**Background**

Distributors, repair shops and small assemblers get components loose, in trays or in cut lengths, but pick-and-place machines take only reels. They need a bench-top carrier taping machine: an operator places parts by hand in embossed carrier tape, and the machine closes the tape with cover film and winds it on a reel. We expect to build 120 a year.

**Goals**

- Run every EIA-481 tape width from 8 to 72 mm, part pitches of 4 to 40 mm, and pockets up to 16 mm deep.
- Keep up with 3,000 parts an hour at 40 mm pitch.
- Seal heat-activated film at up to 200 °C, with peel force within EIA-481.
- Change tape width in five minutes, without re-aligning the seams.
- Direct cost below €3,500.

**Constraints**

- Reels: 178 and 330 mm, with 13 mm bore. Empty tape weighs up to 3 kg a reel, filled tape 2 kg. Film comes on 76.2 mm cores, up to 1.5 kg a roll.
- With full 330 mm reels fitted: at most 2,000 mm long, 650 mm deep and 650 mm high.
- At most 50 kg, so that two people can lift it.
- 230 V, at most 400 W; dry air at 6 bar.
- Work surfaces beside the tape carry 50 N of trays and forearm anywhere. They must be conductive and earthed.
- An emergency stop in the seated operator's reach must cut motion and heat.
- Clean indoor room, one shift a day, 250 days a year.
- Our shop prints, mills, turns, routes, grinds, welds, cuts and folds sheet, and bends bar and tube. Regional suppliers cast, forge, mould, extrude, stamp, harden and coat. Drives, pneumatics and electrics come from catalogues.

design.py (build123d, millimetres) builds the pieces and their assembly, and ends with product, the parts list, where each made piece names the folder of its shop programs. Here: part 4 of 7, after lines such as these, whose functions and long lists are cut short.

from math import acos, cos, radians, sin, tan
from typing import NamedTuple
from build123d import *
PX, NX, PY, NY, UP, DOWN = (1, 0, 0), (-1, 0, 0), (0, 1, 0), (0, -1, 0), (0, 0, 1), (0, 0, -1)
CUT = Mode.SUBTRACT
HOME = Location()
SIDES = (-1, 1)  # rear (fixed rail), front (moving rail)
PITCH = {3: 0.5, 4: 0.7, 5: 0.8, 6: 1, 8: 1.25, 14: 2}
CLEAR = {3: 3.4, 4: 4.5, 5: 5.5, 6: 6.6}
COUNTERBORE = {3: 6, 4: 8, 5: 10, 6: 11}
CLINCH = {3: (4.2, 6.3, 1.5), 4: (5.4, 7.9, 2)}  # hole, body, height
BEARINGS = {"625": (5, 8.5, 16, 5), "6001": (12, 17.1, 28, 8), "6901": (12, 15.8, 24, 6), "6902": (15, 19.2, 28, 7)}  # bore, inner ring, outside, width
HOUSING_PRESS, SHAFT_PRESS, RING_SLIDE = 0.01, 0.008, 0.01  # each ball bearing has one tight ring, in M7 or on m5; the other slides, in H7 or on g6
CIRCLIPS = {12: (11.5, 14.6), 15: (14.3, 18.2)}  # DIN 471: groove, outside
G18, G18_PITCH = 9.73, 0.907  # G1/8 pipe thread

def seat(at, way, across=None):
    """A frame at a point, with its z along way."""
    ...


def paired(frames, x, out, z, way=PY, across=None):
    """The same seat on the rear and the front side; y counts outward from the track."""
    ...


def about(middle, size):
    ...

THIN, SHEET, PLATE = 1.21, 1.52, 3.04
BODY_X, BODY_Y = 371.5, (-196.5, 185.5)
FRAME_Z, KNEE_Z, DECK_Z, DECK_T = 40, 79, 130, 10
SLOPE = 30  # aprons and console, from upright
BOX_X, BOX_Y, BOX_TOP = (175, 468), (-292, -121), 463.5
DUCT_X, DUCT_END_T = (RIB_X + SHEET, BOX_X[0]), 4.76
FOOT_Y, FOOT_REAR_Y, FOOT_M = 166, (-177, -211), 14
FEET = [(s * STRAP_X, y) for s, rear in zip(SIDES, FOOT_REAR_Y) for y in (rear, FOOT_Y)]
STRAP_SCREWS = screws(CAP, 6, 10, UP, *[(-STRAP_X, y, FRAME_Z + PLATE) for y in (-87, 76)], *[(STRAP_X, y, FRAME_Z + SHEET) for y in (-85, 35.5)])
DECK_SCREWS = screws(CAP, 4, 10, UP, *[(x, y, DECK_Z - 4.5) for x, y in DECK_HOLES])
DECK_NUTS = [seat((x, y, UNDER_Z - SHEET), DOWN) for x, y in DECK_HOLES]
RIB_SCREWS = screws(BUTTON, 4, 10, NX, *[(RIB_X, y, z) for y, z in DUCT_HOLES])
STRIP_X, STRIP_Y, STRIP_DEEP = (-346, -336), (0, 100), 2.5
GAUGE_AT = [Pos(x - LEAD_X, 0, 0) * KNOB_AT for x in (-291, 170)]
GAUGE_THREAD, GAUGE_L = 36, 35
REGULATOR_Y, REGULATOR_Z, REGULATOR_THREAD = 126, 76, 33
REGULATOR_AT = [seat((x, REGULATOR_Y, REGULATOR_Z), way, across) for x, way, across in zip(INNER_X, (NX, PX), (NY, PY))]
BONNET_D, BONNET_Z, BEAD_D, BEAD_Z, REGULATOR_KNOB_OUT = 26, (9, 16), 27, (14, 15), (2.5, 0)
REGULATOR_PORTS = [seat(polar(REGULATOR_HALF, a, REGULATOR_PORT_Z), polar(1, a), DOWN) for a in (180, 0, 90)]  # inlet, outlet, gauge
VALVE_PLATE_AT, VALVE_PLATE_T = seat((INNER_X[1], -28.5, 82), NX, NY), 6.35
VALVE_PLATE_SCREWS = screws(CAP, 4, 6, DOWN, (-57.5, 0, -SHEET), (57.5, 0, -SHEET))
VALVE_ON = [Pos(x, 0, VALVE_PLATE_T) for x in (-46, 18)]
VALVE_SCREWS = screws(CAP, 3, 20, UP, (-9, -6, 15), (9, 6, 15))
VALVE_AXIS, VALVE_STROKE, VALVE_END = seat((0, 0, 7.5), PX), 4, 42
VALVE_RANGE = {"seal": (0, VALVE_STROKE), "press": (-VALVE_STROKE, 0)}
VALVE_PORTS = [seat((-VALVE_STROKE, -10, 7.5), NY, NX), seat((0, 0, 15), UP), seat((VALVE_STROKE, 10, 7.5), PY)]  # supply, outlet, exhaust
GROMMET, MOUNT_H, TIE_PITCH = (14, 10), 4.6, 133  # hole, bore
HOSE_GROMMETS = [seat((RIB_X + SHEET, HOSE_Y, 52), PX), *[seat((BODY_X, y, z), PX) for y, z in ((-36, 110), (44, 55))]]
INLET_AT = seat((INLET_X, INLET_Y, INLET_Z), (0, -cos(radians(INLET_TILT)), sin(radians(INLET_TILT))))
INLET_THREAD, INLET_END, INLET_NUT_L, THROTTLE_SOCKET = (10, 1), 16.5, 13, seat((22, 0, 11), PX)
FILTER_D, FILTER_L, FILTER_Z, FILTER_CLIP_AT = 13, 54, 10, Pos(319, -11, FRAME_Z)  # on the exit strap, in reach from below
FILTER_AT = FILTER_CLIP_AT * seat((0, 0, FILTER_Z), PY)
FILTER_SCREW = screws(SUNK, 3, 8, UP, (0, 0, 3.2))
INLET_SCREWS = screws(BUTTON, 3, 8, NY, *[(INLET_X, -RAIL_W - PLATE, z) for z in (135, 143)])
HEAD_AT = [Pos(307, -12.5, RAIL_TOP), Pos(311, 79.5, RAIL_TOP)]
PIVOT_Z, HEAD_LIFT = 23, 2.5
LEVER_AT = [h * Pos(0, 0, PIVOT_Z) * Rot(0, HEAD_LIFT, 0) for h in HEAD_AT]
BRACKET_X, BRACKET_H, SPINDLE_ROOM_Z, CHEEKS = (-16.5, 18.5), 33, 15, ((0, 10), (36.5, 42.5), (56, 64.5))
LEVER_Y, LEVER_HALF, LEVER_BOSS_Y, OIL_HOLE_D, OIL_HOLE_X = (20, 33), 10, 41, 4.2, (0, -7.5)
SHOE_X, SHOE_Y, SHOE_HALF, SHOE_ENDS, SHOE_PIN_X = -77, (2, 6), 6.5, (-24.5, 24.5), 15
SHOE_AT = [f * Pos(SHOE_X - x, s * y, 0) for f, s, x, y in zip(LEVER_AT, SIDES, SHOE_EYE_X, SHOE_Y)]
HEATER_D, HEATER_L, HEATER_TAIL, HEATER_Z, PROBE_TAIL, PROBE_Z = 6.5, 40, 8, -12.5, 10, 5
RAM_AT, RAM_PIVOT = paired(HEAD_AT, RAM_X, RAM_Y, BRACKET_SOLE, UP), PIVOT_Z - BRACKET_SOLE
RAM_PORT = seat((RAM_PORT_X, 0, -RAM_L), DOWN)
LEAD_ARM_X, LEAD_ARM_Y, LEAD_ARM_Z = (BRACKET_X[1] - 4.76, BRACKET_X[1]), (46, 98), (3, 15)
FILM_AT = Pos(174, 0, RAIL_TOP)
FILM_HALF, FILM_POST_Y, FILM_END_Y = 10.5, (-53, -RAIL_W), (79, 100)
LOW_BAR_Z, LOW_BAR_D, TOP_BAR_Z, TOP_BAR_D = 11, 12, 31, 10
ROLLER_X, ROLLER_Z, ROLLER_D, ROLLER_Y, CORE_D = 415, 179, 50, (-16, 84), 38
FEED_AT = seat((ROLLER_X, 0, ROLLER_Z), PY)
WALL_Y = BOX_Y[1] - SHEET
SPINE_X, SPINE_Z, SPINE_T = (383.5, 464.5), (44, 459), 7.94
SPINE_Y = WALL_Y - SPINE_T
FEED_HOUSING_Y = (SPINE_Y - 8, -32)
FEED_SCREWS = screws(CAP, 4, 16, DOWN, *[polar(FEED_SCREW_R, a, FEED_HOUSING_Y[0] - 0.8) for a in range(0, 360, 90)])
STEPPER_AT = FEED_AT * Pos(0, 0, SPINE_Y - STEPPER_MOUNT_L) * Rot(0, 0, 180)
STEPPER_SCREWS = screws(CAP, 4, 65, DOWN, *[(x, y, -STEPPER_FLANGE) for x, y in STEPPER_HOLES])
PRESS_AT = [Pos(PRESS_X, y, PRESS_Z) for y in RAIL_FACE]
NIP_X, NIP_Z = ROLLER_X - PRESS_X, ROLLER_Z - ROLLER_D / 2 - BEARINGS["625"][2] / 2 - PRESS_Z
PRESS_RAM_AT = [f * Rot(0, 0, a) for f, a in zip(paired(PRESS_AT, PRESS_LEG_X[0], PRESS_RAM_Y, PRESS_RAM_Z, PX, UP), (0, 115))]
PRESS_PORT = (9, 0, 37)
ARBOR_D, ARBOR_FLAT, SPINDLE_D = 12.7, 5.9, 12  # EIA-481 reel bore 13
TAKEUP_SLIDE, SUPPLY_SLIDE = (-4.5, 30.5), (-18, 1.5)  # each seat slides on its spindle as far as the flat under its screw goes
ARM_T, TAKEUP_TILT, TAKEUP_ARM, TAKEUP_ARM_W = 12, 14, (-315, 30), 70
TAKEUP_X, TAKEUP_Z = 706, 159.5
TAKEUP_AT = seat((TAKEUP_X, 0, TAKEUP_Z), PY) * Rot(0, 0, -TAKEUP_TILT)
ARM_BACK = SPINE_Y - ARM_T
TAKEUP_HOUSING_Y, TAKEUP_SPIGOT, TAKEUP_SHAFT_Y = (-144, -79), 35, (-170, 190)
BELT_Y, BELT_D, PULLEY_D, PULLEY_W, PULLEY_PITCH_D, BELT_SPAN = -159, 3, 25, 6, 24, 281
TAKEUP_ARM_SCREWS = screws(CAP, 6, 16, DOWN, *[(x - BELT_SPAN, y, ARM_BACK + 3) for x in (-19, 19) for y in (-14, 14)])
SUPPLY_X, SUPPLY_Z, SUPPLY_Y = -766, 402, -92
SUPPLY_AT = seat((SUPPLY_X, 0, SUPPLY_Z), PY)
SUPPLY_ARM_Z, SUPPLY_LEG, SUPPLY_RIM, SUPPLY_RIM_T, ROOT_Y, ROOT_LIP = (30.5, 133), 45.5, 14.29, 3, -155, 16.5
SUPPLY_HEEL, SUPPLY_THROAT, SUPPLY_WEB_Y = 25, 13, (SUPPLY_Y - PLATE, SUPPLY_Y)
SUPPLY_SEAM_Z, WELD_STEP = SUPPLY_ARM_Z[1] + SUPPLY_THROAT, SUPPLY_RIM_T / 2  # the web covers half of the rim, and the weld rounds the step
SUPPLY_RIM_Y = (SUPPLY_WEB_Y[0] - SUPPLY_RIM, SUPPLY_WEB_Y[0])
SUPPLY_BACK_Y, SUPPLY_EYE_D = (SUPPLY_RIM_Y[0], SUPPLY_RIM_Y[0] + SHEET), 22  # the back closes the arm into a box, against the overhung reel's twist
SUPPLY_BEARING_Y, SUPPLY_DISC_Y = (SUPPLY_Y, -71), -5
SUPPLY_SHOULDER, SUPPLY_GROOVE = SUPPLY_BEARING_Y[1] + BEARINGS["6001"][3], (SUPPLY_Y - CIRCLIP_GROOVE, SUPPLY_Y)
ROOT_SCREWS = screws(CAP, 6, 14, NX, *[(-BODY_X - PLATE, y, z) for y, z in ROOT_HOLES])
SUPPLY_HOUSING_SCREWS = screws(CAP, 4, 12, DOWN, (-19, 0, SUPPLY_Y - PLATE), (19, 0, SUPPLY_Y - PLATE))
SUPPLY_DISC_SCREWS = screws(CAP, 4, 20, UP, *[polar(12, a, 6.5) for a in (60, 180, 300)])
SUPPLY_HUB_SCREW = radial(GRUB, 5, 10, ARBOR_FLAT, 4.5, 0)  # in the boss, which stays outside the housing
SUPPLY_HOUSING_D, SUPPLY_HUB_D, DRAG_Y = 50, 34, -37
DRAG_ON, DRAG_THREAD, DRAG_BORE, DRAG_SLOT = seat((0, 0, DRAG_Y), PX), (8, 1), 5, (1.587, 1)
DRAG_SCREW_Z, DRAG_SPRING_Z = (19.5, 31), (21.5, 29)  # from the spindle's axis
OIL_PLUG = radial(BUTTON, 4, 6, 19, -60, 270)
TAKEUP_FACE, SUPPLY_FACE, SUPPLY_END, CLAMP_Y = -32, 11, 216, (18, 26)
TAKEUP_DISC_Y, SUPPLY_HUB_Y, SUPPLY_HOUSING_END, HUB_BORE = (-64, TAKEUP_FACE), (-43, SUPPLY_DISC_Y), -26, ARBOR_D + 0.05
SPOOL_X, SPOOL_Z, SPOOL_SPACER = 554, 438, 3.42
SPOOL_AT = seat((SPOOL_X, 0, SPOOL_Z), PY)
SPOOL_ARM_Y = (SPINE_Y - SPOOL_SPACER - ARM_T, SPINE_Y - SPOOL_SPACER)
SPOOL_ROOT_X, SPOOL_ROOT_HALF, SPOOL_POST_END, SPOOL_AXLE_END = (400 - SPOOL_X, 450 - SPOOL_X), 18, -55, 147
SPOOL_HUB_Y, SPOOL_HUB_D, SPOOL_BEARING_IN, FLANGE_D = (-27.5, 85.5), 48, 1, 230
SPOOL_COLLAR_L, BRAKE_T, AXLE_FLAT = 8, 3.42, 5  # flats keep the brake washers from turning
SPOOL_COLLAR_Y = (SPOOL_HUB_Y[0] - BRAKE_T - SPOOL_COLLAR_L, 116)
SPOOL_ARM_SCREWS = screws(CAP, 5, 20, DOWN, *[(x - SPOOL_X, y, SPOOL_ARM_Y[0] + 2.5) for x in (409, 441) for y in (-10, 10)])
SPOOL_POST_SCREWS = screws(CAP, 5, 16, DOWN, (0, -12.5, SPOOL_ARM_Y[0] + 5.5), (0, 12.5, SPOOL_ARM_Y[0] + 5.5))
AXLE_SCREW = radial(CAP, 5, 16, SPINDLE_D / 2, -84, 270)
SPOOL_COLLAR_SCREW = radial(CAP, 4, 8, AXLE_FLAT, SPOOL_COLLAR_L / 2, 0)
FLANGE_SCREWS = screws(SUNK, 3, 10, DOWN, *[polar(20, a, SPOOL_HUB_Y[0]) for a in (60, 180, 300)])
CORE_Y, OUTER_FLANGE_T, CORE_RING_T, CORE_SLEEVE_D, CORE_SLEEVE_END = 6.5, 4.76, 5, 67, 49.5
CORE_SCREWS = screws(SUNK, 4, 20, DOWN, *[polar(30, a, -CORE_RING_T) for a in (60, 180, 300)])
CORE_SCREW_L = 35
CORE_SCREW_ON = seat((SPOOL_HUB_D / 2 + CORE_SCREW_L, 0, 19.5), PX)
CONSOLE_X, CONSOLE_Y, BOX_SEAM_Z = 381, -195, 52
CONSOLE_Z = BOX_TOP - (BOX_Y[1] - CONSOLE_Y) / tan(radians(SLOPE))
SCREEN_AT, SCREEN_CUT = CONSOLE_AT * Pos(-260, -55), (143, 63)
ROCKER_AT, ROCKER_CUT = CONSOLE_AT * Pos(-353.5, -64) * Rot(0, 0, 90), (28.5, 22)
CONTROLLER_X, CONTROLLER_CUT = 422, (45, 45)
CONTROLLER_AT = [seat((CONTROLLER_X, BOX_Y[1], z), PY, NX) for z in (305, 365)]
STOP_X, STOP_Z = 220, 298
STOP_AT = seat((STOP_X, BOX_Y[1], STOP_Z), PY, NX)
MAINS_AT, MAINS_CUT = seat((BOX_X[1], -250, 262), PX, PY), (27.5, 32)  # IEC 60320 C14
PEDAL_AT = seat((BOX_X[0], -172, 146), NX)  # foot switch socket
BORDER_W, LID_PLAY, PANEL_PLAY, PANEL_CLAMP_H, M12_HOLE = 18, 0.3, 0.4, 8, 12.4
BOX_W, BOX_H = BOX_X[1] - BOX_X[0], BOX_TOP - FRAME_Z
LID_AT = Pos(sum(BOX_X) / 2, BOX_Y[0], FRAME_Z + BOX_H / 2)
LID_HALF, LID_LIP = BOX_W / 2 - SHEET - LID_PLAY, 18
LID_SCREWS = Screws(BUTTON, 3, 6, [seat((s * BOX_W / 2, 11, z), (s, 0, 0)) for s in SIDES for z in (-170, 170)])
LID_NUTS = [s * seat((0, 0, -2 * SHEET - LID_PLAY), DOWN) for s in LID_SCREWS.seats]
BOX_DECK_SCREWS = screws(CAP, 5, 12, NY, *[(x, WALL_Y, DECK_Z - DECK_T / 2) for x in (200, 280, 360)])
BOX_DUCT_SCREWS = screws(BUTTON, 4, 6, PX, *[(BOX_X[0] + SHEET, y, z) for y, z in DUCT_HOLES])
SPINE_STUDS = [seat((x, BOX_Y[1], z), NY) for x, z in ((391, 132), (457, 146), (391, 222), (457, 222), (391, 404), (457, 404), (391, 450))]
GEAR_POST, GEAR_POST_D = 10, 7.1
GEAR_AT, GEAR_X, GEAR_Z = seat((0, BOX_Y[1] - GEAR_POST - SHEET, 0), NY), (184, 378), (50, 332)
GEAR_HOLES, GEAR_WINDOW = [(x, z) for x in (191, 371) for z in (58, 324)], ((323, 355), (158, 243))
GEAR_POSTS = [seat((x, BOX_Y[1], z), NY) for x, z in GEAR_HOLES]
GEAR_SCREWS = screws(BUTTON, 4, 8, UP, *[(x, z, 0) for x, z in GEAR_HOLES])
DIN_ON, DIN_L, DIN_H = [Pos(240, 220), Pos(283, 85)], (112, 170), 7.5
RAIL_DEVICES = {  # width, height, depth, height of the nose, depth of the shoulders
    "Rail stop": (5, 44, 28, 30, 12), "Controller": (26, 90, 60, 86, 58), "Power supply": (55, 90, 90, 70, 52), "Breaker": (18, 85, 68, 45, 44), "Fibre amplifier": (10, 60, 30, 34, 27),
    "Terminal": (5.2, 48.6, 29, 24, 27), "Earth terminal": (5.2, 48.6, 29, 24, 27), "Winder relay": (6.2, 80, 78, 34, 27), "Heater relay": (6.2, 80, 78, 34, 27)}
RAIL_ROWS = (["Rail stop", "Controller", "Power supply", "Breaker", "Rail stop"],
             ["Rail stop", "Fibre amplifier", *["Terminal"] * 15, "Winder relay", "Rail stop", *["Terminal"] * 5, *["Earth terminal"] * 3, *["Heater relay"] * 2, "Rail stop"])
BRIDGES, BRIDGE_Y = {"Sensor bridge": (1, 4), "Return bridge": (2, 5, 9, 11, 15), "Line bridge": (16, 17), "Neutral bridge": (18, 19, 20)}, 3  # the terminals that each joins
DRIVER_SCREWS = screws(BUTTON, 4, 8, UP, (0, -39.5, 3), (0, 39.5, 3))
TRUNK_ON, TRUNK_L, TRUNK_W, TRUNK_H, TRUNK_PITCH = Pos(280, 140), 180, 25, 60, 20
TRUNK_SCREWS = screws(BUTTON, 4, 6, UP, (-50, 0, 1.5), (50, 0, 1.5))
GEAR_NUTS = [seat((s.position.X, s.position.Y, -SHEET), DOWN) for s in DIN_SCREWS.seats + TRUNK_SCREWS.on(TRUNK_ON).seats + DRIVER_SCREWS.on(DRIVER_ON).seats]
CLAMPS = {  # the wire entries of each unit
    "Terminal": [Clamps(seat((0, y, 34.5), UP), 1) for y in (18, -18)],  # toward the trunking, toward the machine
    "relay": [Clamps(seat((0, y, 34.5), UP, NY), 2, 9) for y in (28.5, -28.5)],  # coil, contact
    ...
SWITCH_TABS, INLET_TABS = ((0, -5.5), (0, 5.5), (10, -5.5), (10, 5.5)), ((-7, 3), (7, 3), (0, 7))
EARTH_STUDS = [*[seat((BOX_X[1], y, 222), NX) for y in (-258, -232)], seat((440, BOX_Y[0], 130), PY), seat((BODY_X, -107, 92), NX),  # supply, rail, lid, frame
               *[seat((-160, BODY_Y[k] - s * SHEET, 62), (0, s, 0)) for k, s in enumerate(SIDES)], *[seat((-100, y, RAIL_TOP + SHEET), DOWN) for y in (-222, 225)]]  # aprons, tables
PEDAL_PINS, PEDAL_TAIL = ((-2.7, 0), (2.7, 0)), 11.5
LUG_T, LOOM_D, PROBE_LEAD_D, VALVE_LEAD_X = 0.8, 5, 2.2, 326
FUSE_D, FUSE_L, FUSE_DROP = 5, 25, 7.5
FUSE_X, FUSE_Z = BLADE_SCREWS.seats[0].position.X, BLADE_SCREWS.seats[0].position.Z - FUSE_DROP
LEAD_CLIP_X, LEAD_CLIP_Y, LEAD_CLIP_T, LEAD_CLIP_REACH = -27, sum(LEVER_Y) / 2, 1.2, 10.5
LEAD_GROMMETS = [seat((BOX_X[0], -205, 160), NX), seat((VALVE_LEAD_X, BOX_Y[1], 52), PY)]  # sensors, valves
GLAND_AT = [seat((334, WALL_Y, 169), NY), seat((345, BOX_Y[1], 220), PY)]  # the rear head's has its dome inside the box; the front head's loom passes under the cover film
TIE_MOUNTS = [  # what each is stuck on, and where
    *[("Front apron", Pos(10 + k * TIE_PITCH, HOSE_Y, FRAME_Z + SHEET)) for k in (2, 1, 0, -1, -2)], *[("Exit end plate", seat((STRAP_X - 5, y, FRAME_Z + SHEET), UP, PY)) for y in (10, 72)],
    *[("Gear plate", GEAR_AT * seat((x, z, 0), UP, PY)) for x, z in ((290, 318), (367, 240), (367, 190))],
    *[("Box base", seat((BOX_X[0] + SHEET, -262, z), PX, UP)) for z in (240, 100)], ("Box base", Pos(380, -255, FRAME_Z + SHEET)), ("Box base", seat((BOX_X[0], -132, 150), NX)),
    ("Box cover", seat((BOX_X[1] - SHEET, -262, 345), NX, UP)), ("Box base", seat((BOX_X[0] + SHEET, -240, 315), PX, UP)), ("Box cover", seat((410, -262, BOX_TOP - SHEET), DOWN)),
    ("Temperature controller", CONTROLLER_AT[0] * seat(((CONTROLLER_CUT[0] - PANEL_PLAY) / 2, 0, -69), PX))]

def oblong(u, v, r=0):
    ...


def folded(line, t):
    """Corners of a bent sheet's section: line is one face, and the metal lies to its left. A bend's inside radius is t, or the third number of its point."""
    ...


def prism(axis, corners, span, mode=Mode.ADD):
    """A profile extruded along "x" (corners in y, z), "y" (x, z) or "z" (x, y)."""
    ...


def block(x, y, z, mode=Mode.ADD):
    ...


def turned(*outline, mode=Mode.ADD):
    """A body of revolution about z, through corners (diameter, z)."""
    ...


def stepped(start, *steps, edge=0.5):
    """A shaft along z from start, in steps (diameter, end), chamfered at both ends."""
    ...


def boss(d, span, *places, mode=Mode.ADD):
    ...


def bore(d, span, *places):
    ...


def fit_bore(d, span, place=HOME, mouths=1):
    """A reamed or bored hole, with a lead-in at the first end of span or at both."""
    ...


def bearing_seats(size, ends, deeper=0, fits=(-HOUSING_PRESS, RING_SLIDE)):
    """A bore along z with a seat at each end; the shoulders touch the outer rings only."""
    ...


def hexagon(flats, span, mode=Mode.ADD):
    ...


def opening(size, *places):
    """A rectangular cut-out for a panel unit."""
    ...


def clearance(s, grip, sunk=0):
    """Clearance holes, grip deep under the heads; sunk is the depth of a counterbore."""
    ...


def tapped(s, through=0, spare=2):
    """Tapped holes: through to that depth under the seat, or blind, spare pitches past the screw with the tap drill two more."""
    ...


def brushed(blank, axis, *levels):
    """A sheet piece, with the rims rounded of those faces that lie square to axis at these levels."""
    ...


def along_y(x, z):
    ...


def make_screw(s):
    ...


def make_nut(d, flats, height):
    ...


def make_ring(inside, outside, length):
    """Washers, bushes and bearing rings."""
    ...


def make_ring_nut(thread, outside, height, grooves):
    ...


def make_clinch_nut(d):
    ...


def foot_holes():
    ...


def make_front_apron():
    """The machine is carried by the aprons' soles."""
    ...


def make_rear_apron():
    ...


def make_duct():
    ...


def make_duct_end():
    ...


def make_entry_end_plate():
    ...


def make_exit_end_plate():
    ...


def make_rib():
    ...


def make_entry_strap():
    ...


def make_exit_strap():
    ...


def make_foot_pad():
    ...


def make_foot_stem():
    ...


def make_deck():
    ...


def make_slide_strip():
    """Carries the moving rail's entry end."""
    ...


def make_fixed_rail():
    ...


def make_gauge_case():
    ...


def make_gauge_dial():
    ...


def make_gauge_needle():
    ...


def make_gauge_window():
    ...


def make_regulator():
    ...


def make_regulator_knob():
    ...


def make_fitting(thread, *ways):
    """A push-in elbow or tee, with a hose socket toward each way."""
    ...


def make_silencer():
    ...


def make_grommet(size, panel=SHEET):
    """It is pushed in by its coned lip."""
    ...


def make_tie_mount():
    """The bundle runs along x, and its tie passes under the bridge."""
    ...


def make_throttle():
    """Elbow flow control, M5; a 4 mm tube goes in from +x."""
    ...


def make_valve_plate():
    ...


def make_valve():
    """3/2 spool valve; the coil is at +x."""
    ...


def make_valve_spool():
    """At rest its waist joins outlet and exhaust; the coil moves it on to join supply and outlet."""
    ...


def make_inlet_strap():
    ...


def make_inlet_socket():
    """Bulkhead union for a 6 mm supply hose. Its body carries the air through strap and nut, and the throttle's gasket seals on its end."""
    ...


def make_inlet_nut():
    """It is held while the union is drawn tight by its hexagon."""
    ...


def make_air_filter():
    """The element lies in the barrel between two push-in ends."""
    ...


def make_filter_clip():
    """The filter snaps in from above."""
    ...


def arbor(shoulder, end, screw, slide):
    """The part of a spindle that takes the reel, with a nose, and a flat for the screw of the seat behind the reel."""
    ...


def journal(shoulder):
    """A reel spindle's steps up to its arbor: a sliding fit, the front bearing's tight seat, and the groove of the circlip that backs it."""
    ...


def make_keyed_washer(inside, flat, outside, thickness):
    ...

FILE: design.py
# ---------------------------------------------------------------- supply
def supply_outline(inset=0):
    """The arm's edge in x and z, clockwise from the root's foot, with the radius of each corner."""
    root, z0, z1, crown = -BODY_X - PLATE, SUPPLY_ARM_Z[0] + inset, SUPPLY_ARM_Z[1] - inset, SUPPLY_LEG - inset
    (x0, x1), top = about(SUPPLY_X, 2 * crown), SUPPLY_Z + crown
    return [(root, z0), (x0, z0, SUPPLY_HEEL - inset), (x0, top, crown), (x1, top, crown), (x1, z1, SUPPLY_THROAT + inset), (root, z1)]


def make_supply_arm():
    with BuildPart() as part:
        prism("y", supply_outline(WELD_STEP), SUPPLY_WEB_Y)
        split(bisect_by=Plane.XY.offset(SUPPLY_SEAM_Z), keep=Keep.BOTTOM)
    return part.part


def make_supply_leg():
    """Butt-welded on the arm; the rim runs on across the seam."""
    with BuildPart() as part:
        prism("y", supply_outline(WELD_STEP), SUPPLY_WEB_Y)
        split(bisect_by=Plane.XY.offset(SUPPLY_SEAM_Z), keep=Keep.TOP)
        bore(SUPPLY_EYE_D, SUPPLY_WEB_Y, SUPPLY_AT)
        clearance(SUPPLY_HOUSING_SCREWS.on(SUPPLY_AT), PLATE)
    return part.part


def make_supply_arm_back():
    """Let into the rim, and welded all round."""
    with BuildPart() as part:
        prism("y", supply_outline(SUPPLY_RIM_T), SUPPLY_BACK_Y)
        split(bisect_by=Plane.XY.offset(SUPPLY_SEAM_Z), keep=Keep.BOTTOM)
    return part.part


def make_supply_leg_back():
    """The housing's screws and the spindle's circlip go in through its holes."""
    with BuildPart() as part:
        prism("y", supply_outline(SUPPLY_RIM_T), SUPPLY_BACK_Y)
        split(bisect_by=Plane.XY.offset(SUPPLY_SEAM_Z), keep=Keep.TOP)
        bore(SUPPLY_EYE_D, SUPPLY_BACK_Y, SUPPLY_AT)
        bore(COUNTERBORE[4], (0, SUPPLY_RIM), *SUPPLY_HOUSING_SCREWS.on(SUPPLY_AT).seats)
    return part.part


def make_supply_rim():
    """Flat bar, bent round the arm's edge."""
    start, *convex, hollow, end = supply_outline()
    with BuildPart() as part:
        prism("y", folded([start, *[(x, z, r - SUPPLY_RIM_T) for x, z, r in convex], hollow, end][::-1], SUPPLY_RIM_T), SUPPLY_RIM_Y)
    return part.part


def make_supply_root():
    (z0, z1), x, lip, gap = SUPPLY_ARM_Z, -BODY_X, -BODY_X - ROOT_LIP, 2 * PLATE + 0.5
    rim = SUPPLY_RIM_Y[0]
    with BuildPart() as part:
        prism("z", folded([(lip, ROOT_Y), (x, ROOT_Y), (x, SUPPLY_Y)], PLATE), (z0 + gap, z1 - gap))
        prism("y", folded([(lip, z0), (x, z0), (x, z1), (lip, z1)], PLATE), (ROOT_Y + gap, rim - PLATE))
        block((x - PLATE, x), (rim, SUPPLY_Y), (z0, z1))
        block((lip, x - gap), (ROOT_Y, ROOT_Y + PLATE), (z0, z1))  # ears close the corners
        for z in ((z0, z0 + PLATE), (z1 - PLATE, z1)):
            block((lip, x - gap), (ROOT_Y + PLATE + 0.3, rim), z)
        clearance(ROOT_SCREWS, PLATE)
    return part.part


def make_supply_housing():
    with BuildPart() as part:
        stepped(SUPPLY_Y, (SUPPLY_HOUSING_D, SUPPLY_HOUSING_END))
        bearing_seats("6001", (SUPPLY_Y, SUPPLY_SHOULDER))
        fit_bore(SUPPLY_HUB_D + 1, (SUPPLY_HOUSING_END, SUPPLY_SHOULDER))
        tapped(SUPPLY_HOUSING_SCREWS)
        bore(DRAG_THREAD[0], (0, DRAG_SCREW_Z[1]), DRAG_ON)
        tapped(OIL_PLUG, through=9)
    return part.part


def make_supply_spindle():
    with BuildPart() as part:
        stepped(SUPPLY_Y - 4, (SPINDLE_D - RING_SLIDE, SUPPLY_GROOVE[0]), (CIRCLIPS[SPINDLE_D][0], SUPPLY_GROOVE[1]), *journal(SUPPLY_SHOULDER))
        arbor(SUPPLY_SHOULDER, SUPPLY_END, SUPPLY_HUB_SCREW, SUPPLY_SLIDE)
    return part.part


def make_supply_hub():
    with BuildPart() as part:
        stepped(SUPPLY_HUB_Y[0], (SUPPLY_HUB_D, SUPPLY_HUB_Y[1]))
        fit_bore(HUB_BORE, SUPPLY_HUB_Y, mouths=2)
        tapped(SUPPLY_DISC_SCREWS)
    return part.part


def make_supply_disc():
    y = (SUPPLY_DISC_Y, SUPPLY_DISC_Y + PLATE)
    with BuildPart() as part:
        boss(180, y)
        bore(13, y)
        clearance(SUPPLY_DISC_SCREWS, 12)
    return part.part


def make_supply_boss():
    with BuildPart() as part:
        stepped(SUPPLY_DISC_Y + PLATE, (76, SUPPLY_FACE))
        fit_bore(HUB_BORE, (SUPPLY_DISC_Y + PLATE, SUPPLY_FACE), mouths=2)
        clearance(SUPPLY_DISC_SCREWS, 12, 5)
        tapped(SUPPLY_HUB_SCREW, through=11)
        bore(CLEAR[5], (2, 25), *SUPPLY_HUB_SCREW.seats)  # way for the key
    return part.part


def make_drag_screw():
    """Hollow; it guides the pad and sets its spring."""
    (low, top), (width, deep) = DRAG_SCREW_Z, DRAG_SLOT
    with BuildPart() as part:
        stepped(low, (DRAG_THREAD[0], top))
        bore(DRAG_BORE, (low, DRAG_SPRING_Z[1]))
        block(about(0, DRAG_THREAD[0]), about(0, width), (top - deep, top), CUT)
    return part.part


def make_drag_spring():
    return make_ring(3.3, 4.7, DRAG_SPRING_Z[1] - DRAG_SPRING_Z[0])


def make_drag_pad():
    """Its spring presses it on the hub with 22 N, which brakes the reel with 0.1 N m and follows the wear."""
    with BuildPart() as part:
        stepped(SUPPLY_HUB_D / 2, (DRAG_BORE - 0.1, DRAG_SPRING_Z[0]), edge=0.1)
    return part.part


# ---------------------------------------------------------------- film spool
def make_spool_arm():
    wall, root = BOX_X[1] + 0.5 - SPOOL_X, SPOOL_ROOT_HALF
    half = [(SPOOL_ROOT_X[0], root), (wall + 2, root, 3.5), (wall + 2, 24), (14, 21), (19, 16)]
    with BuildPart() as part:
        prism("z", half + [(c[0], -c[1], *c[2:]) for c in half[::-1]], SPOOL_ARM_Y)
        clearance(SPOOL_ARM_SCREWS, ARM_T, 3)
        clearance(SPOOL_POST_SCREWS, ARM_T, 6)
    return part.part


def make_spool_spacer():
    with BuildPart() as part:
        prism("z", oblong(SPOOL_ROOT_X, about(0, 2 * SPOOL_ROOT_HALF), 2), (SPOOL_ARM_Y[1], SPINE_Y))
        clearance(SPOOL_ARM_SCREWS, 20)
    return part.part


def make_spool_post():
    with BuildPart() as part:
        stepped(SPOOL_ARM_Y[1], (38, SPOOL_POST_END))
        fit_bore(SPINDLE_D, (SPOOL_POST_END, SPOOL_ARM_Y[1]))
        tapped(SPOOL_POST_SCREWS)
        tapped(AXLE_SCREW, through=18)
    return part.part


def make_spool_axle():
    d = SPINDLE_D - 0.02
    with BuildPart() as part:
        turned((0, SPOOL_ARM_Y[1]), (d - 1, SPOOL_ARM_Y[1]), (d, SPOOL_ARM_Y[1] + 0.5), (d, SPOOL_AXLE_END - 8), (5, SPOOL_AXLE_END), (0, SPOOL_AXLE_END))
        for span in ((SPOOL_ARM_Y[1], SPOOL_HUB_Y[0] + 0.5), (SPOOL_HUB_Y[1] - 0.5, SPOOL_AXLE_END)):
            block((AXLE_FLAT, d), (-d, d), span, CUT)
    return part.part


def make_spool_collar():
    with BuildPart() as part:
        stepped(0, (20, SPOOL_COLLAR_L))
        fit_bore(SPINDLE_D + 0.02, (0, SPOOL_COLLAR_L), mouths=2)
        tapped(SPOOL_COLLAR_SCREW, through=10)
    return part.part


def make_brake_washer():
    return make_keyed_washer(SPINDLE_D + 0.2, AXLE_FLAT + 0.1, 36, BRAKE_T)


def make_spool_spring():
    return make_ring(12.6, 15.4, SPOOL_COLLAR_Y[1] - SPOOL_HUB_Y[1] - BRAKE_T)


def make_spool_hub():
    y0, y1 = SPOOL_HUB_Y
    with BuildPart() as part:
        stepped(y0, (29.8, y0 + PLATE), (SPOOL_HUB_D, y1))
        bearing_seats("6901", SPOOL_HUB_Y, deeper=SPOOL_BEARING_IN, fits=(-HOUSING_PRESS, -HOUSING_PRESS))
        tapped(FLANGE_SCREWS)
    return part.part


def make_inner_flange():
    y = (SPOOL_HUB_Y[0], SPOOL_HUB_Y[0] + PLATE)
    with BuildPart() as part:
        boss(FLANGE_D, y)
        bore(30, y)
        clearance(FLANGE_SCREWS, PLATE)
    return part.part


def make_outer_flange():
    with BuildPart() as part:
        boss(FLANGE_D, (0, OUTER_FLANGE_T))
        bore(SPOOL_HUB_D + 0.6, (0, OUTER_FLANGE_T))
        clearance(CORE_SCREWS, 12)
    return part.part


def make_core_ring():
    """Seat for the cover film's 76.2 mm core."""
    with BuildPart() as part:
        stepped(-CORE_RING_T, (76, 0))
        fit_bore(SPOOL_HUB_D + 0.2, (-CORE_RING_T, 0), mouths=2)
        clearance(CORE_SCREWS, CORE_RING_T)
    return part.part


def make_core_sleeve():
    with BuildPart() as part:
        stepped(OUTER_FLANGE_T, (CORE_SLEEVE_D, CORE_SLEEVE_END), edge=0.8)
        fit_bore(SPOOL_HUB_D + 0.1, (OUTER_FLANGE_T, CORE_SLEEVE_END), mouths=2)
        tapped(CORE_SCREWS)
        bore(4, (-CORE_SCREW_L - 2, 0), CORE_SCREW_ON)
    return part.part


# ---------------------------------------------------------------- control box
def console_cut():
    prism("x", [(BOX_Y[1], CONSOLE_Z), (BOX_Y[1], BOX_TOP), (CONSOLE_Y, BOX_TOP)], (BOX_X[0], CONSOLE_X), CUT)


def box_base_blank():
    """The side toward the tables, the floor, and a lip for the outer side."""
    with BuildPart() as part:
        prism("y", folded([(BOX_X[0], BOX_TOP - SHEET), (BOX_X[0], FRAME_Z), (BOX_X[1], FRAME_Z), (BOX_X[1], BOX_SEAM_Z)], SHEET), BOX_Y)
        console_cut()
        foot_holes()
        bore(GROMMET[0], (-SHEET, 0), *LEAD_GROMMETS)
        bore(M12_HOLE, (-SHEET, 0), PEDAL_AT)
        clearance(BOX_DUCT_SCREWS, SHEET)
        clearance(LID_SCREWS.on(LID_AT), SHEET)
    return part.part


def make_box_base():
    return brushed(box_base_blank(), Axis.Y, *BOX_Y)


def box_cover_blank():
    """The outer side and the top."""
    wall, tilt = (BOX_X[1] - SHEET, BOX_X[1]), radians(TAKEUP_TILT)
    arm_z = TAKEUP_Z - (TAKEUP_X - sum(wall) / 2) * tan(tilt)
    with BuildPart() as part:
        prism("y", folded([(BOX_X[1], BOX_SEAM_Z), (BOX_X[1], BOX_TOP), (BOX_X[0], BOX_TOP)], SHEET), BOX_Y)
        block((BOX_X[0], CONSOLE_X), (CONSOLE_Y, BOX_Y[1]), (BOX_TOP - SHEET, BOX_TOP), CUT)
        block(wall, (ARM_BACK - 0.5, SPINE_Y + 0.5), about(arm_z, 74), CUT)
        prism("x", oblong(about(BELT_Y, 10), about(arm_z, 36), 4), wall, CUT)
        block(wall, (SPOOL_ARM_Y[0] - 0.5, SPOOL_ARM_Y[1] + 0.5), about(SPOOL_Z, 2 * SPOOL_ROOT_HALF + 1), CUT)
        opening(MAINS_CUT, MAINS_AT)
        bore(4, (0, SHEET), *EARTH_STUDS)
        clearance(LID_SCREWS.on(LID_AT), SHEET)
    return part.part


def make_box_cover():
    return brushed(box_cover_blank(), Axis.Y, *BOX_Y)


def make_box_front():
    x0, x1, z0, z1 = BOX_X[0] + SHEET, BOX_X[1] - SHEET, FRAME_Z + SHEET, BOX_TOP - SHEET
    low, top = CONSOLE_Z - 4, (CONSOLE_Y + SHEET * tan(radians(SLOPE)), z1)
    with BuildPart() as part:
        prism("y", [(x0, z0, SHEET), (x1, z0, SHEET), (x1, z1, SHEET), (CONSOLE_X + SHEET, z1), (CONSOLE_X + SHEET, low), (x0, low)], (WALL_Y, BOX_Y[1]))
        prism("x", folded([(BOX_Y[1], low), (BOX_Y[1], CONSOLE_Z), top], SHEET), (x0, CONSOLE_X))
        opening(SCREEN_CUT, SCREEN_AT)
        opening(ROCKER_CUT, ROCKER_AT)
        opening(CONTROLLER_CUT, *CONTROLLER_AT)
        bore(22.3, (-SHEET, 0), STOP_AT)
        bore(CORE_D + 0.6, (WALL_Y, BOX_Y[1]), FEED_AT)
        bore(5, (0, SHEET), *SPINE_STUDS)
        bore(GEAR_POST_D, (0, SHEET), *GEAR_POSTS)
        bore(GROMMET[0], (-SHEET, 0), *LEAD_GROMMETS)
        bore(M12_HOLE, (-SHEET, 0), *GLAND_AT)
        clearance(BOX_DECK_SCREWS, SHEET)
    return part.part


def make_console_cheek():
    top = BOX_TOP - SHEET
    with BuildPart() as part:
        prism("x", [(WALL_Y, CONSOLE_Z - 4), (WALL_Y, top), (CONSOLE_Y - 3, top), (WALL_Y - 1, CONSOLE_Z - 4)], (CONSOLE_X, CONSOLE_X + SHEET))
    return part.part


def make_lid():
    with BuildPart() as part:
        prism("z", folded([(-LID_HALF, LID_LIP), (-LID_HALF, 0), (LID_HALF, 0), (LID_HALF, LID_LIP)], SHEET), about(0, BOX_H - 4 * SHEET - 2 * LID_PLAY))
        bore(CLINCH[3][0], (-SHEET, 0), *LID_NUTS)
        bore(4, (0, SHEET), LID_AT.inverse() * EARTH_STUDS[2])
    return part.part


def border(length):
    """A mitred strip that stiffens the lid and covers the box's edge."""
    half = length / 2 - 1.5
    with BuildPart() as part:
        prism("y", [(-half, 0), (half, 0), (half - BORDER_W, -BORDER_W), (BORDER_W - half, -BORDER_W)], (-SHEET, 0))
    return part.part


def make_short_border():
    return brushed(border(BOX_W), Axis.Y, -SHEET, 0)


def make_long_border():
    return brushed(border(BOX_H), Axis.Y, -SHEET, 0)


def make_spine():
    y = (SPINE_Y, WALL_Y)
    with BuildPart() as part:
        prism("y", oblong(SPINE_X, SPINE_Z, 3), y)
        prism("y", oblong(about(CONTROLLER_X, 54), (277, 393), 4), y, CUT)  # temperature controllers
        fit_bore(CORE_D, y, FEED_AT)
        bore(CLEAR[5], (0, 12), *SPINE_STUDS)
        tapped(STEPPER_SCREWS.on(STEPPER_AT), through=70)
        tapped(FEED_SCREWS.on(FEED_AT), through=20)
        tapped(TAKEUP_ARM_SCREWS.on(TAKEUP_AT), through=20)
        tapped(SPOOL_ARM_SCREWS.on(SPOOL_AT), through=25)
    return part.part


def make_gear_plate():
    with BuildPart() as part:
        prism("z", oblong(GEAR_X, GEAR_Z, 3), (-SHEET, 0))
        prism("z", oblong(*GEAR_WINDOW, 4), (-SHEET, 0), CUT)  # the heads' leads come in here
        prism("z", oblong(about(VALVE_LEAD_X, 24), about(GEAR_Z[0], 22), 4), (-SHEET, 0), CUT)  # and the valves' leads go out here
        prism("z", oblong(about(STOP_X, 38), about(STOP_Z, 46), 4), (-SHEET, 0), CUT)  # the stop button's contacts
        clearance(GEAR_SCREWS, SHEET)
        bore(CLINCH[4][0], (-SHEET, 0), *GEAR_NUTS)
    return part.part


def make_din_rail(length):
    """EN 60715, 35 x 7.5."""
    half = [(12.5, 1), (12.5, 7.5), (17.5, 7.5), (17.5, 6.5), (13.5, 6.5), (13.5, 0)]
    with BuildPart() as part:
        prism("x", half + [(-u, v) for u, v in half[::-1]], about(0, length))
        bore(CLEAR[4], (0, 1), *[Pos(s * (length / 2 - 15), 0) for s in SIDES])
    return part.part


def wire_entries(kind):
    for row in CLAMPS.get(kind, ()):
        bore(2.8, (-6, 0), *row.poles())


def on_rail(name):
    """The places of a rail device's copies; each row is packed tight, about the middle of its rail."""
    places = []
    for rail_on, row in zip(DIN_ON, RAIL_ROWS):
        widths = [RAIL_DEVICES[device][0] for device in row]
        places += [GEAR_AT * rail_on * Pos(sum(widths[:k]) + (widths[k] - sum(widths)) / 2, 0) for k, device in enumerate(row) if device == name]
    return places


def grille(count, pitch, length, deep, *places):
    """A row of slots along the x of each place."""
    with Locations(*places), GridLocations(pitch, 1, count, 1):
        Box(pitch / 2, length, 2 * deep, mode=CUT)


def make_rail_device(name, kind=None):
    """A housing clipped on the 35 mm rail."""
    width, height, depth, nose, shoulders = RAIL_DEVICES[name]
    x, kind, step, face = about(0, width), kind or name, DIN_H + shoulders, DIN_H + depth
    with BuildPart() as part:
        block(x, about(0, height), (2, step))
        block(x, about(0, nose), (2, face))
        chamfer(part.edges().filter_by(Axis.X).group_by(Axis.Z)[-1], 1)
        block(x, about(0, 34), (2, DIN_H), CUT)
        block(x, about(0, 35.1), (DIN_H - 1.05, DIN_H), CUT)
        wire_entries(kind)
        if kind == "Terminal":  # shafts for the bridges, release buttons
            bore(2, (face - 9, face), *[Pos(0, s * BRIDGE_Y) for s in SIDES])
            grille(1, width, 2.5, 1, *[Pos(0, s * 14, step) for s in SIDES])
        if kind == "Breaker":  # toggle, wells of the clamp screws
            prism("x", [(-4, face), (6, face), (10, face + 7), (6, face + 8)], about(0, 12))
            bore(6, (step - 6, step), *[Pos(u * width / 4, v * 33) for u in SIDES for v in SIDES])
        if kind == "Power supply":  # vents, lamp and voltage trimmer
            grille(9, 5, 28, 2, *[seat((0, s * nose / 2, (step + face) / 2), (0, s, 0)) for s in SIDES], Pos(0, 14, face))
            bore(4, (face - 1, face), Pos(-16, -22), Pos(-6, -22))
        if kind == "Controller":  # lamps of the inputs and outputs
            grille(7, 3, 2, 0.5, Pos(0, 4, face), Pos(0, 9, face))
        if kind == "Fibre amplifier":  # display and keys
            block(about(0, 7), (-2, 14), (face - 0.4, face), CUT)
            boss(4, (face, face + 0.8), Pos(0, -6), Pos(0, -12))
        if kind == "relay":  # the gaps beside the plug-in relay
            for s in SIDES:
                block(x, about(s * 14, 0.6), (face - 15, face), CUT)
    return part.part


def make_bridge(name):
    """A plug-in comb; the teeth over the terminals that it skips are broken out."""
    pitch, _, depth, *_ = RAIL_DEVICES["Terminal"]
    teeth, top, y = [(n - BRIDGES[name][0]) * pitch for n in BRIDGES[name]], DIN_H + depth, BRIDGE_Y * SIDES[BRIDGES[name][0] % 2]
    with BuildPart() as part:
        block((-2.4, teeth[-1] + 2.4), about(y, 3), (top, top + 3))
        boss(2, (top - 8, top), *[Pos(x, y) for x in teeth])
    return part.part


def make_stepper_driver():
    with BuildPart() as part:
        block(about(0, 22), about(0, 88), (0, 3))
        block(about(0, 22), about(0, 68), (3, 55))
        grille(8, 5.5, 68, 4, seat((-11, 0, 28), NX, UP))  # heat sink
        wire_entries("Stepper driver")
        clearance(DRIVER_SCREWS, 3)
    return part.part


def make_trunking():
    w = TRUNK_W / 2
    half = [(w, 0), (w, TRUNK_H - 3), (w - 0.5, TRUNK_H - 3), (w - 0.5, TRUNK_H - 1.5), (w, TRUNK_H - 1.5), (w - 0.5, TRUNK_H), (w - 1.5, TRUNK_H), (w - 1.5, 1.5)]
    with BuildPart() as part:
        prism("x", half + [(-u, v) for u, v in half[::-1]], about(0, TRUNK_L))
        with Locations((0, 0, 8)), GridLocations(TRUNK_PITCH, 1, TRUNK_L // TRUNK_PITCH, 1):
            Box(TRUNK_PITCH / 2, TRUNK_W, TRUNK_H, align=(Align.CENTER, Align.CENTER, Align.MIN), mode=CUT)
        clearance(TRUNK_SCREWS, 1.5)
    return part.part


def make_trunking_cover():
    w = TRUNK_W / 2
    half = [(w, TRUNK_H), (w, TRUNK_H - 1.5), (w - 0.5, TRUNK_H - 1.5), (w, TRUNK_H - 3), (w + 1, TRUNK_H - 3), (w + 1, TRUNK_H + 1.2, 1)]
    with BuildPart() as part:
        prism("x", half + [(-u, *rest) for u, *rest in half[::-1]], about(0, TRUNK_L))
    return part.part


def make_gland():
    """Drawn tight on its loom."""
    with BuildPart() as part:
        hexagon(15, (0, 3.5))
        hexagon(15, (6, 14))
        turned((0, -8), (12, -8), (12, 5.5), (14.6, 5.5), (14.6, 21, 4), (0, 21))
        bore(7.5, (-8, 10))
        bore(LOOM_D, (10, 21))
    return part.part


def panel_unit(front, proud, cut, deep):
    """A bezel on the panel's face at z = 0, and a body that passes the cut-out."""
    prism("z", oblong(about(0, front[0]), about(0, front[1]), 1.5), (0, proud))
    block(about(0, cut[0] - PANEL_PLAY), about(0, cut[1] - PANEL_PLAY), (-deep, 0))


def barbs(cut):
    side = (cut[0] - PANEL_PLAY) / 2
    for s in SIDES:
        prism("y", [(s * side, -SHEET), (s * (side + 0.7), -SHEET), (s * side, -8)], (-4, 4))


def pawls(cut, mode=Mode.ADD):
    """A panel clamp's two pawls, or their notches in the unit."""
    side, end = (cut[0] - PANEL_PLAY) / 2, -SHEET - PANEL_CLAMP_H
    for s in SIDES:
        prism("y", [(s * side, end), (s * (side - 0.6), end), (s * side, end + 3)], (-4, 4), mode)


def make_panel_clamp(cut):
    with BuildPart() as part:
        prism("z", oblong(about(0, cut[0] + 5), about(0, cut[1] + 5), 2), (-SHEET - PANEL_CLAMP_H, -SHEET))
        block(about(0, cut[0] - PANEL_PLAY), about(0, cut[1] - PANEL_PLAY), (-20, 0), CUT)
        pawls(cut)
    return part.part


def make_screen():
    with BuildPart() as part:
        panel_unit((152, 72), 5.5, SCREEN_CUT, 30)
        pawls(SCREEN_CUT, CUT)
        wire_entries("Touch screen")
        block(about(0, 128), about(0, 52), (5.2, 5.5), CUT)
    return part.part


def make_temperature_controller():
    with BuildPart() as part:
        panel_unit((48, 48), 10, CONTROLLER_CUT, 84)
        pawls(CONTROLLER_CUT, CUT)
        wire_entries("Temperature controller")
        block((-20, 20), (-7, 20), (9.6, 10), CUT)  # display
        bore(6, (9.6, 10), *[Pos(x, -15) for x in (-15, -5, 5, 15)])  # keys
    return part.part


def make_mains_switch():
    with BuildPart() as part:
        panel_unit((33, 27), 2.2, ROCKER_CUT, 17)
        barbs(ROCKER_CUT)
        block(about(0, 25.6), about(0, 19.2), (-6, 3), CUT)
        bore(2.1, (-10.2, 10.2), along_y(0, 0))
        for x, y in SWITCH_TABS:
            block(about(x, 0.8), about(y, 6.3), (-26, -17))
    return part.part


def make_mains_rocker():
    with BuildPart() as part:
        prism("y", [(-12, -2), (12, -2), (11.5, 6.5), (0, 5), (-11.5, 6.5)], about(0, 19))
        boss(2, (-10.1, 10.1), along_y(0, 0))
    return part.part


def make_mains_inlet():
    with BuildPart() as part:
        panel_unit((31, 36), 3, MAINS_CUT, 22)
        barbs(MAINS_CUT)
        prism("z", [(-12, -3), (12, -3), (12, 8), (7, 13), (-7, 13), (-12, 8)], (-14, 3), CUT)
        block((-11, 11), (-14.5, -6), (2.5, 3), CUT)  # fuse drawer
        for x, y in INLET_TABS:  # pins and their tabs
            block(about(x, 2), about(y, 4), (-14, 0))
            block(about(x, 0.8), about(y, 6.3), (-32, -22))
    return part.part


def make_pedal_socket():
    with BuildPart() as part:
        stepped(-8, (12, 0), (15, 1.5), edge=0.3)
        bore(9.6, (-6, 1.5))
        boss(1, (-PEDAL_TAIL, 0), *[Pos(*p) for p in PEDAL_PINS])
    return part.part


def make_stop_body():
    with BuildPart() as part:
        stepped(-20, (22, -17), (21, -15), (22, 0), (29.5, 11))
        bore(12.1, (-2, 11))
        bore(16, (-2, 6))
    return part.part


def make_stop_head():
    with BuildPart() as part:
        turned((0, 3), (15.9, 3), (15.9, 6), (12, 6), (12, 20), (22, 20), (30, 27), (30, 39, 5), (0, 39))
    return part.part


def make_stop_contacts():
    with BuildPart() as part:
        block(about(0, 30), about(0, 38), (-47, -13))
        wire_entries("Stop button contacts")
        turned((0, -20), (22, -20), (22, -17), (21, -17), (22, -15), (22, -13), (0, -13), mode=CUT)
    return part.part


# ---------------------------------------------------------------- assembly
def at(places, piece):
    return [place * piece for place in places]


def fitted(*sets):
    return at([place for s in sets for place in s.seats], make_screw(sets[0]))


def along(frame, *stations):
    return [frame * Pos(0, 0, z) for z in stations]


def named(text):
    """Copies from a list such as "Deck, Anvil-2, Deck screw-1..7"."""
    copies = []
    for item in text.split(", "):
        name, _, numbers = item.partition("-")
        first, _, last = (numbers or "1").partition("..")
        copies += [name] if name.startswith("@") else [f"{name}-{k}" for k in range(int(first), int(last or first) + 1)]
    return copies


def put(text, way=UP, travel=40, **words):
    return {"put": named(text), "from": list(way), "travel": travel, **words}


def led(text, *moves):
    """A step whose way, from its place outward, is several straight moves."""
    return {"put": named(text), "path": moves}


def group(name, first, *steps):
    return {"group": name, "steps": [{"put": named(first)}, *steps]}


def joined(kind, first, second):
    a, b = named(first), named(second)
    return [[p, b[k * len(b) // len(a)], kind] for k, p in enumerate(a)]


def made(material, finish, text):
    return {name: {"folder": name.lower().replace(" ", "_"), "material": material, "finish": finish} for name in text.split(", ")}


def unit(name, material, finish, grams, *threads):
    return {"bought": name, "material": material, "finish": finish, "grams": grams, **({"threads": list(threads)} if threads else {})}


def thread(male, d, pitch, span, place=HOME):
    return {"male": male, "d": d, "pitch": pitch, "from": spot(place, span[0]), "to": spot(place, span[1])}


def spot(frame, z=0):
    return list((frame * Pos(0, 0, z)).position)


def way_of(frame, sign=1):
    return list(frame.z_axis.direction * sign)


def joint(name, kind, on, frame, **words):
    return {"name": name, "type": kind, "on": on, "moves": name, "at": spot(frame), "axis": way_of(frame), **words}


def thumb_screw(depth):
    """The travel of an M4 thumb screw whose tip lies so deep in its hub."""
    return {"pitch": PITCH[4], "range": [0, round(360 * depth / PITCH[4])], "comes_out": True}


def wire_end(copy, by, mouth, **words):
    """Where wires or a hose leave a copy: along the z of mouth."""
    return {"on": named(copy)[0], "by": by, "at": spot(mouth), "out": way_of(mouth), **words}


def tied(d, *numbers):
    """The holds of a bundle d across on these tie mounts."""
    return {f"t{n}": {"tie": f"Tie mount-{n}", "at": spot(place, MOUNT_H + d / 2), "along": list(place.x_axis.direction)} for n, (_, place) in enumerate(TIE_MOUNTS, 1) if n in numbers}


if __name__ == "__main__":
    feet = [Pos(x, y) for x, y in FEET]
    valves = [VALVE_PLATE_AT * f for f in VALVE_ON]

    air_elbows = [REGULATOR_AT[k] * REGULATOR_PORTS[port] * Rot(0, 0, swivel) for k, port, swivel in ((0, 0, 0), (0, 1, -55), (0, 2, 15), (1, 1, -30), (1, 2, -30))]
    air_tee = REGULATOR_AT[1] * REGULATOR_PORTS[0] * Rot(0, 0, 50)
    valve_elbows, valve_tees, silencers = ([f * port * Rot(0, 0, a) for f, a in zip(valves, swivels)] for port, swivels in zip(VALVE_PORTS, ((-20, -35), (0, 125), (0, 0))))
    pivots = paired(HEAD_AT, 0, 0, PIVOT_Z)
    micrometers = [pivots[1] * Pos(0, 0, CHEEKS[2][1]), FILM_AT * seat((0, FILM_END_Y[1], TOP_BAR_Z), PY)]
    top_bar = FILM_AT * along_y(0, TOP_BAR_Z)
    nips = paired(PRESS_AT, NIP_X, 0, NIP_Z)
    lead_arms = [h * seat((BRACKET_X[1], 0, sum(LEAD_ARM_Z) / 2), PX, (0, s, 0)) for h, s in zip(HEAD_AT, SIDES)]
    press_throttles = [f * seat(PRESS_PORT, PX, way) for f, way in zip(PRESS_RAM_AT, (NY, (0, 1, -1)))]  # the front socket faces down, so that its hose is free on narrow tape
    throttles = [INLET_AT * Pos(0, 0, INLET_END), *[f * RAM_PORT for f in RAM_AT], *press_throttles]
    bearing_w = {size: data[3] for size, data in BEARINGS.items()}
    feed_bearings = along(FEED_AT, FEED_HOUSING_Y[0], FEED_HOUSING_Y[1] - bearing_w["6902"])
    reel_bearings = along(TAKEUP_AT, TAKEUP_HOUSING_Y[0], TAKEUP_HOUSING_Y[1] - bearing_w["6001"]) + along(SUPPLY_AT, *SUPPLY_BEARING_Y)
    spool_bearings = along(SPOOL_AT, SPOOL_HUB_Y[0] + SPOOL_BEARING_IN, SPOOL_HUB_Y[1] - SPOOL_BEARING_IN - bearing_w["6901"])
    spool_collars = along(SPOOL_AT, *SPOOL_COLLAR_Y)
    top_rail, low_rail = [GEAR_AT * f for f in DIN_ON]
    terminals = on_rail("Terminal")
    bridges = {name: terminals[ways[0] - 1] for name, ways in BRIDGES.items()}
    heaters, probes = paired(SHOE_AT, SHOE_ENDS[1] - 4, 0, HEATER_Z, PX), paired(SHOE_AT, SHOE_ENDS[1], 0, PROBE_Z, PX)
    fuses = paired(SHOE_AT, SHOE_ENDS[0] + FUSE_L, SHOE_HALF + FUSE_D / 2, FUSE_Z, PX)
    insulators = paired(LEVER_AT, SHOE_X, 0, 0)
    lead_clips = paired(LEVER_AT, LEAD_CLIP_X, LEAD_CLIP_Y, LEVER_HALF, UP)

    assembly = Compound(children=[
        HOME * make_front_apron(),  # Front apron
        HOME * make_rear_apron(),  # Rear apron
        HOME * make_rib(),  # Rib
        HOME * make_entry_end_plate(),  # Entry end plate
        HOME * make_exit_end_plate(),  # Exit end plate
        HOME * make_duct(),  # Duct
        *at([Pos(DUCT_X[0], 0), Pos(DUCT_X[1] - DUCT_END_T, 0)], make_duct_end()),  # Duct end
        *fitted(RIB_SCREWS),  # Rib screw
        HOME * make_entry_strap(),  # Entry strap
        HOME * make_exit_strap(),  # Exit strap
        *fitted(STRAP_SCREWS),  # Strap screw
        *at(feet, make_foot_pad()),  # Foot pad
        *at(feet, make_foot_stem()),  # Foot stem
        *at([f * Pos(0, 0, FRAME_Z + SHEET) for f in feet], make_nut(FOOT_M, 21, 7)),  # Foot nut
        HOME * make_deck(),  # Deck
        *at(DECK_NUTS, make_clinch_nut(4)),  # Deck nut
        *fitted(DECK_SCREWS),  # Deck screw
        Pos(STRIP_X[0], STRIP_Y[0], DECK_Z - STRIP_DEEP) * make_slide_strip(),  # Slide strip

        *at(GAUGE_AT, make_gauge_case()),  # Gauge case
        *at(GAUGE_AT, make_gauge_dial()),  # Gauge dial
        *at([f * Rot(0, 0, -40) for f in GAUGE_AT], make_gauge_needle()),  # Gauge needle
        *at(GAUGE_AT, make_gauge_window()),  # Gauge window
        *at([f * Pos(0, 0, -SHEET - 4) for f in GAUGE_AT], make_ring_nut(GAUGE_THREAD, 43, 4, 6)),  # Gauge ring
        *at(REGULATOR_AT, make_regulator()),  # Regulator
        *at([f * Pos(0, 0, out) for f, out in zip(REGULATOR_AT, REGULATOR_KNOB_OUT)], make_regulator_knob()),  # Regulator knob
        *at([f * Pos(0, 0, t) for f, t in zip(REGULATOR_AT, (PLATE, SHEET))], make_ring_nut(REGULATOR_THREAD, 39, 5.5, 16)),  # Regulator ring
        *at(air_elbows, make_fitting(G18, PX)),  # Air elbow
        air_tee * make_fitting(G18, PX, UP),  # Air tee
        VALVE_PLATE_AT * make_valve_plate(),  # Valve plate
        *fitted(VALVE_PLATE_SCREWS.on(VALVE_PLATE_AT)),  # Valve plate screw
        *at(valves, make_valve()),  # Solenoid valve
        *at([f * VALVE_AXIS * Pos(0, 0, off) for f, (off, _) in zip(valves, VALVE_RANGE.values())], make_valve_spool()),  # Valve spool
        *at(valve_elbows, make_fitting(5, PX)),  # Valve elbow
        *at(valve_tees, make_fitting(5, PX, NX)),  # Valve tee
        *at(silencers, make_silencer()),  # Silencer
        *fitted(VALVE_SCREWS.on(*valves)),  # Valve screw
        HOME * make_inlet_strap(),  # Inlet strap
        *fitted(INLET_SCREWS),  # Inlet screw
        INLET_AT * make_inlet_socket(),  # Air inlet
        INLET_AT * Pos(0, 0, PLATE) * make_inlet_nut(),  # Inlet nut
        FILTER_AT * make_air_filter(),  # Air filter
        FILTER_CLIP_AT * make_filter_clip(),  # Filter clip
        *fitted(FILTER_SCREW.on(FILTER_CLIP_AT)),  # Filter screw
        *at(throttles, make_throttle()),  # Throttle
        *at(HOSE_GROMMETS + LEAD_GROMMETS, make_grommet(GROMMET)),  # Grommet
        *at([place for _, place in TIE_MOUNTS], make_tie_mount()),  # Tie mount

        HOME * make_fixed_rail(),  # Fixed rail
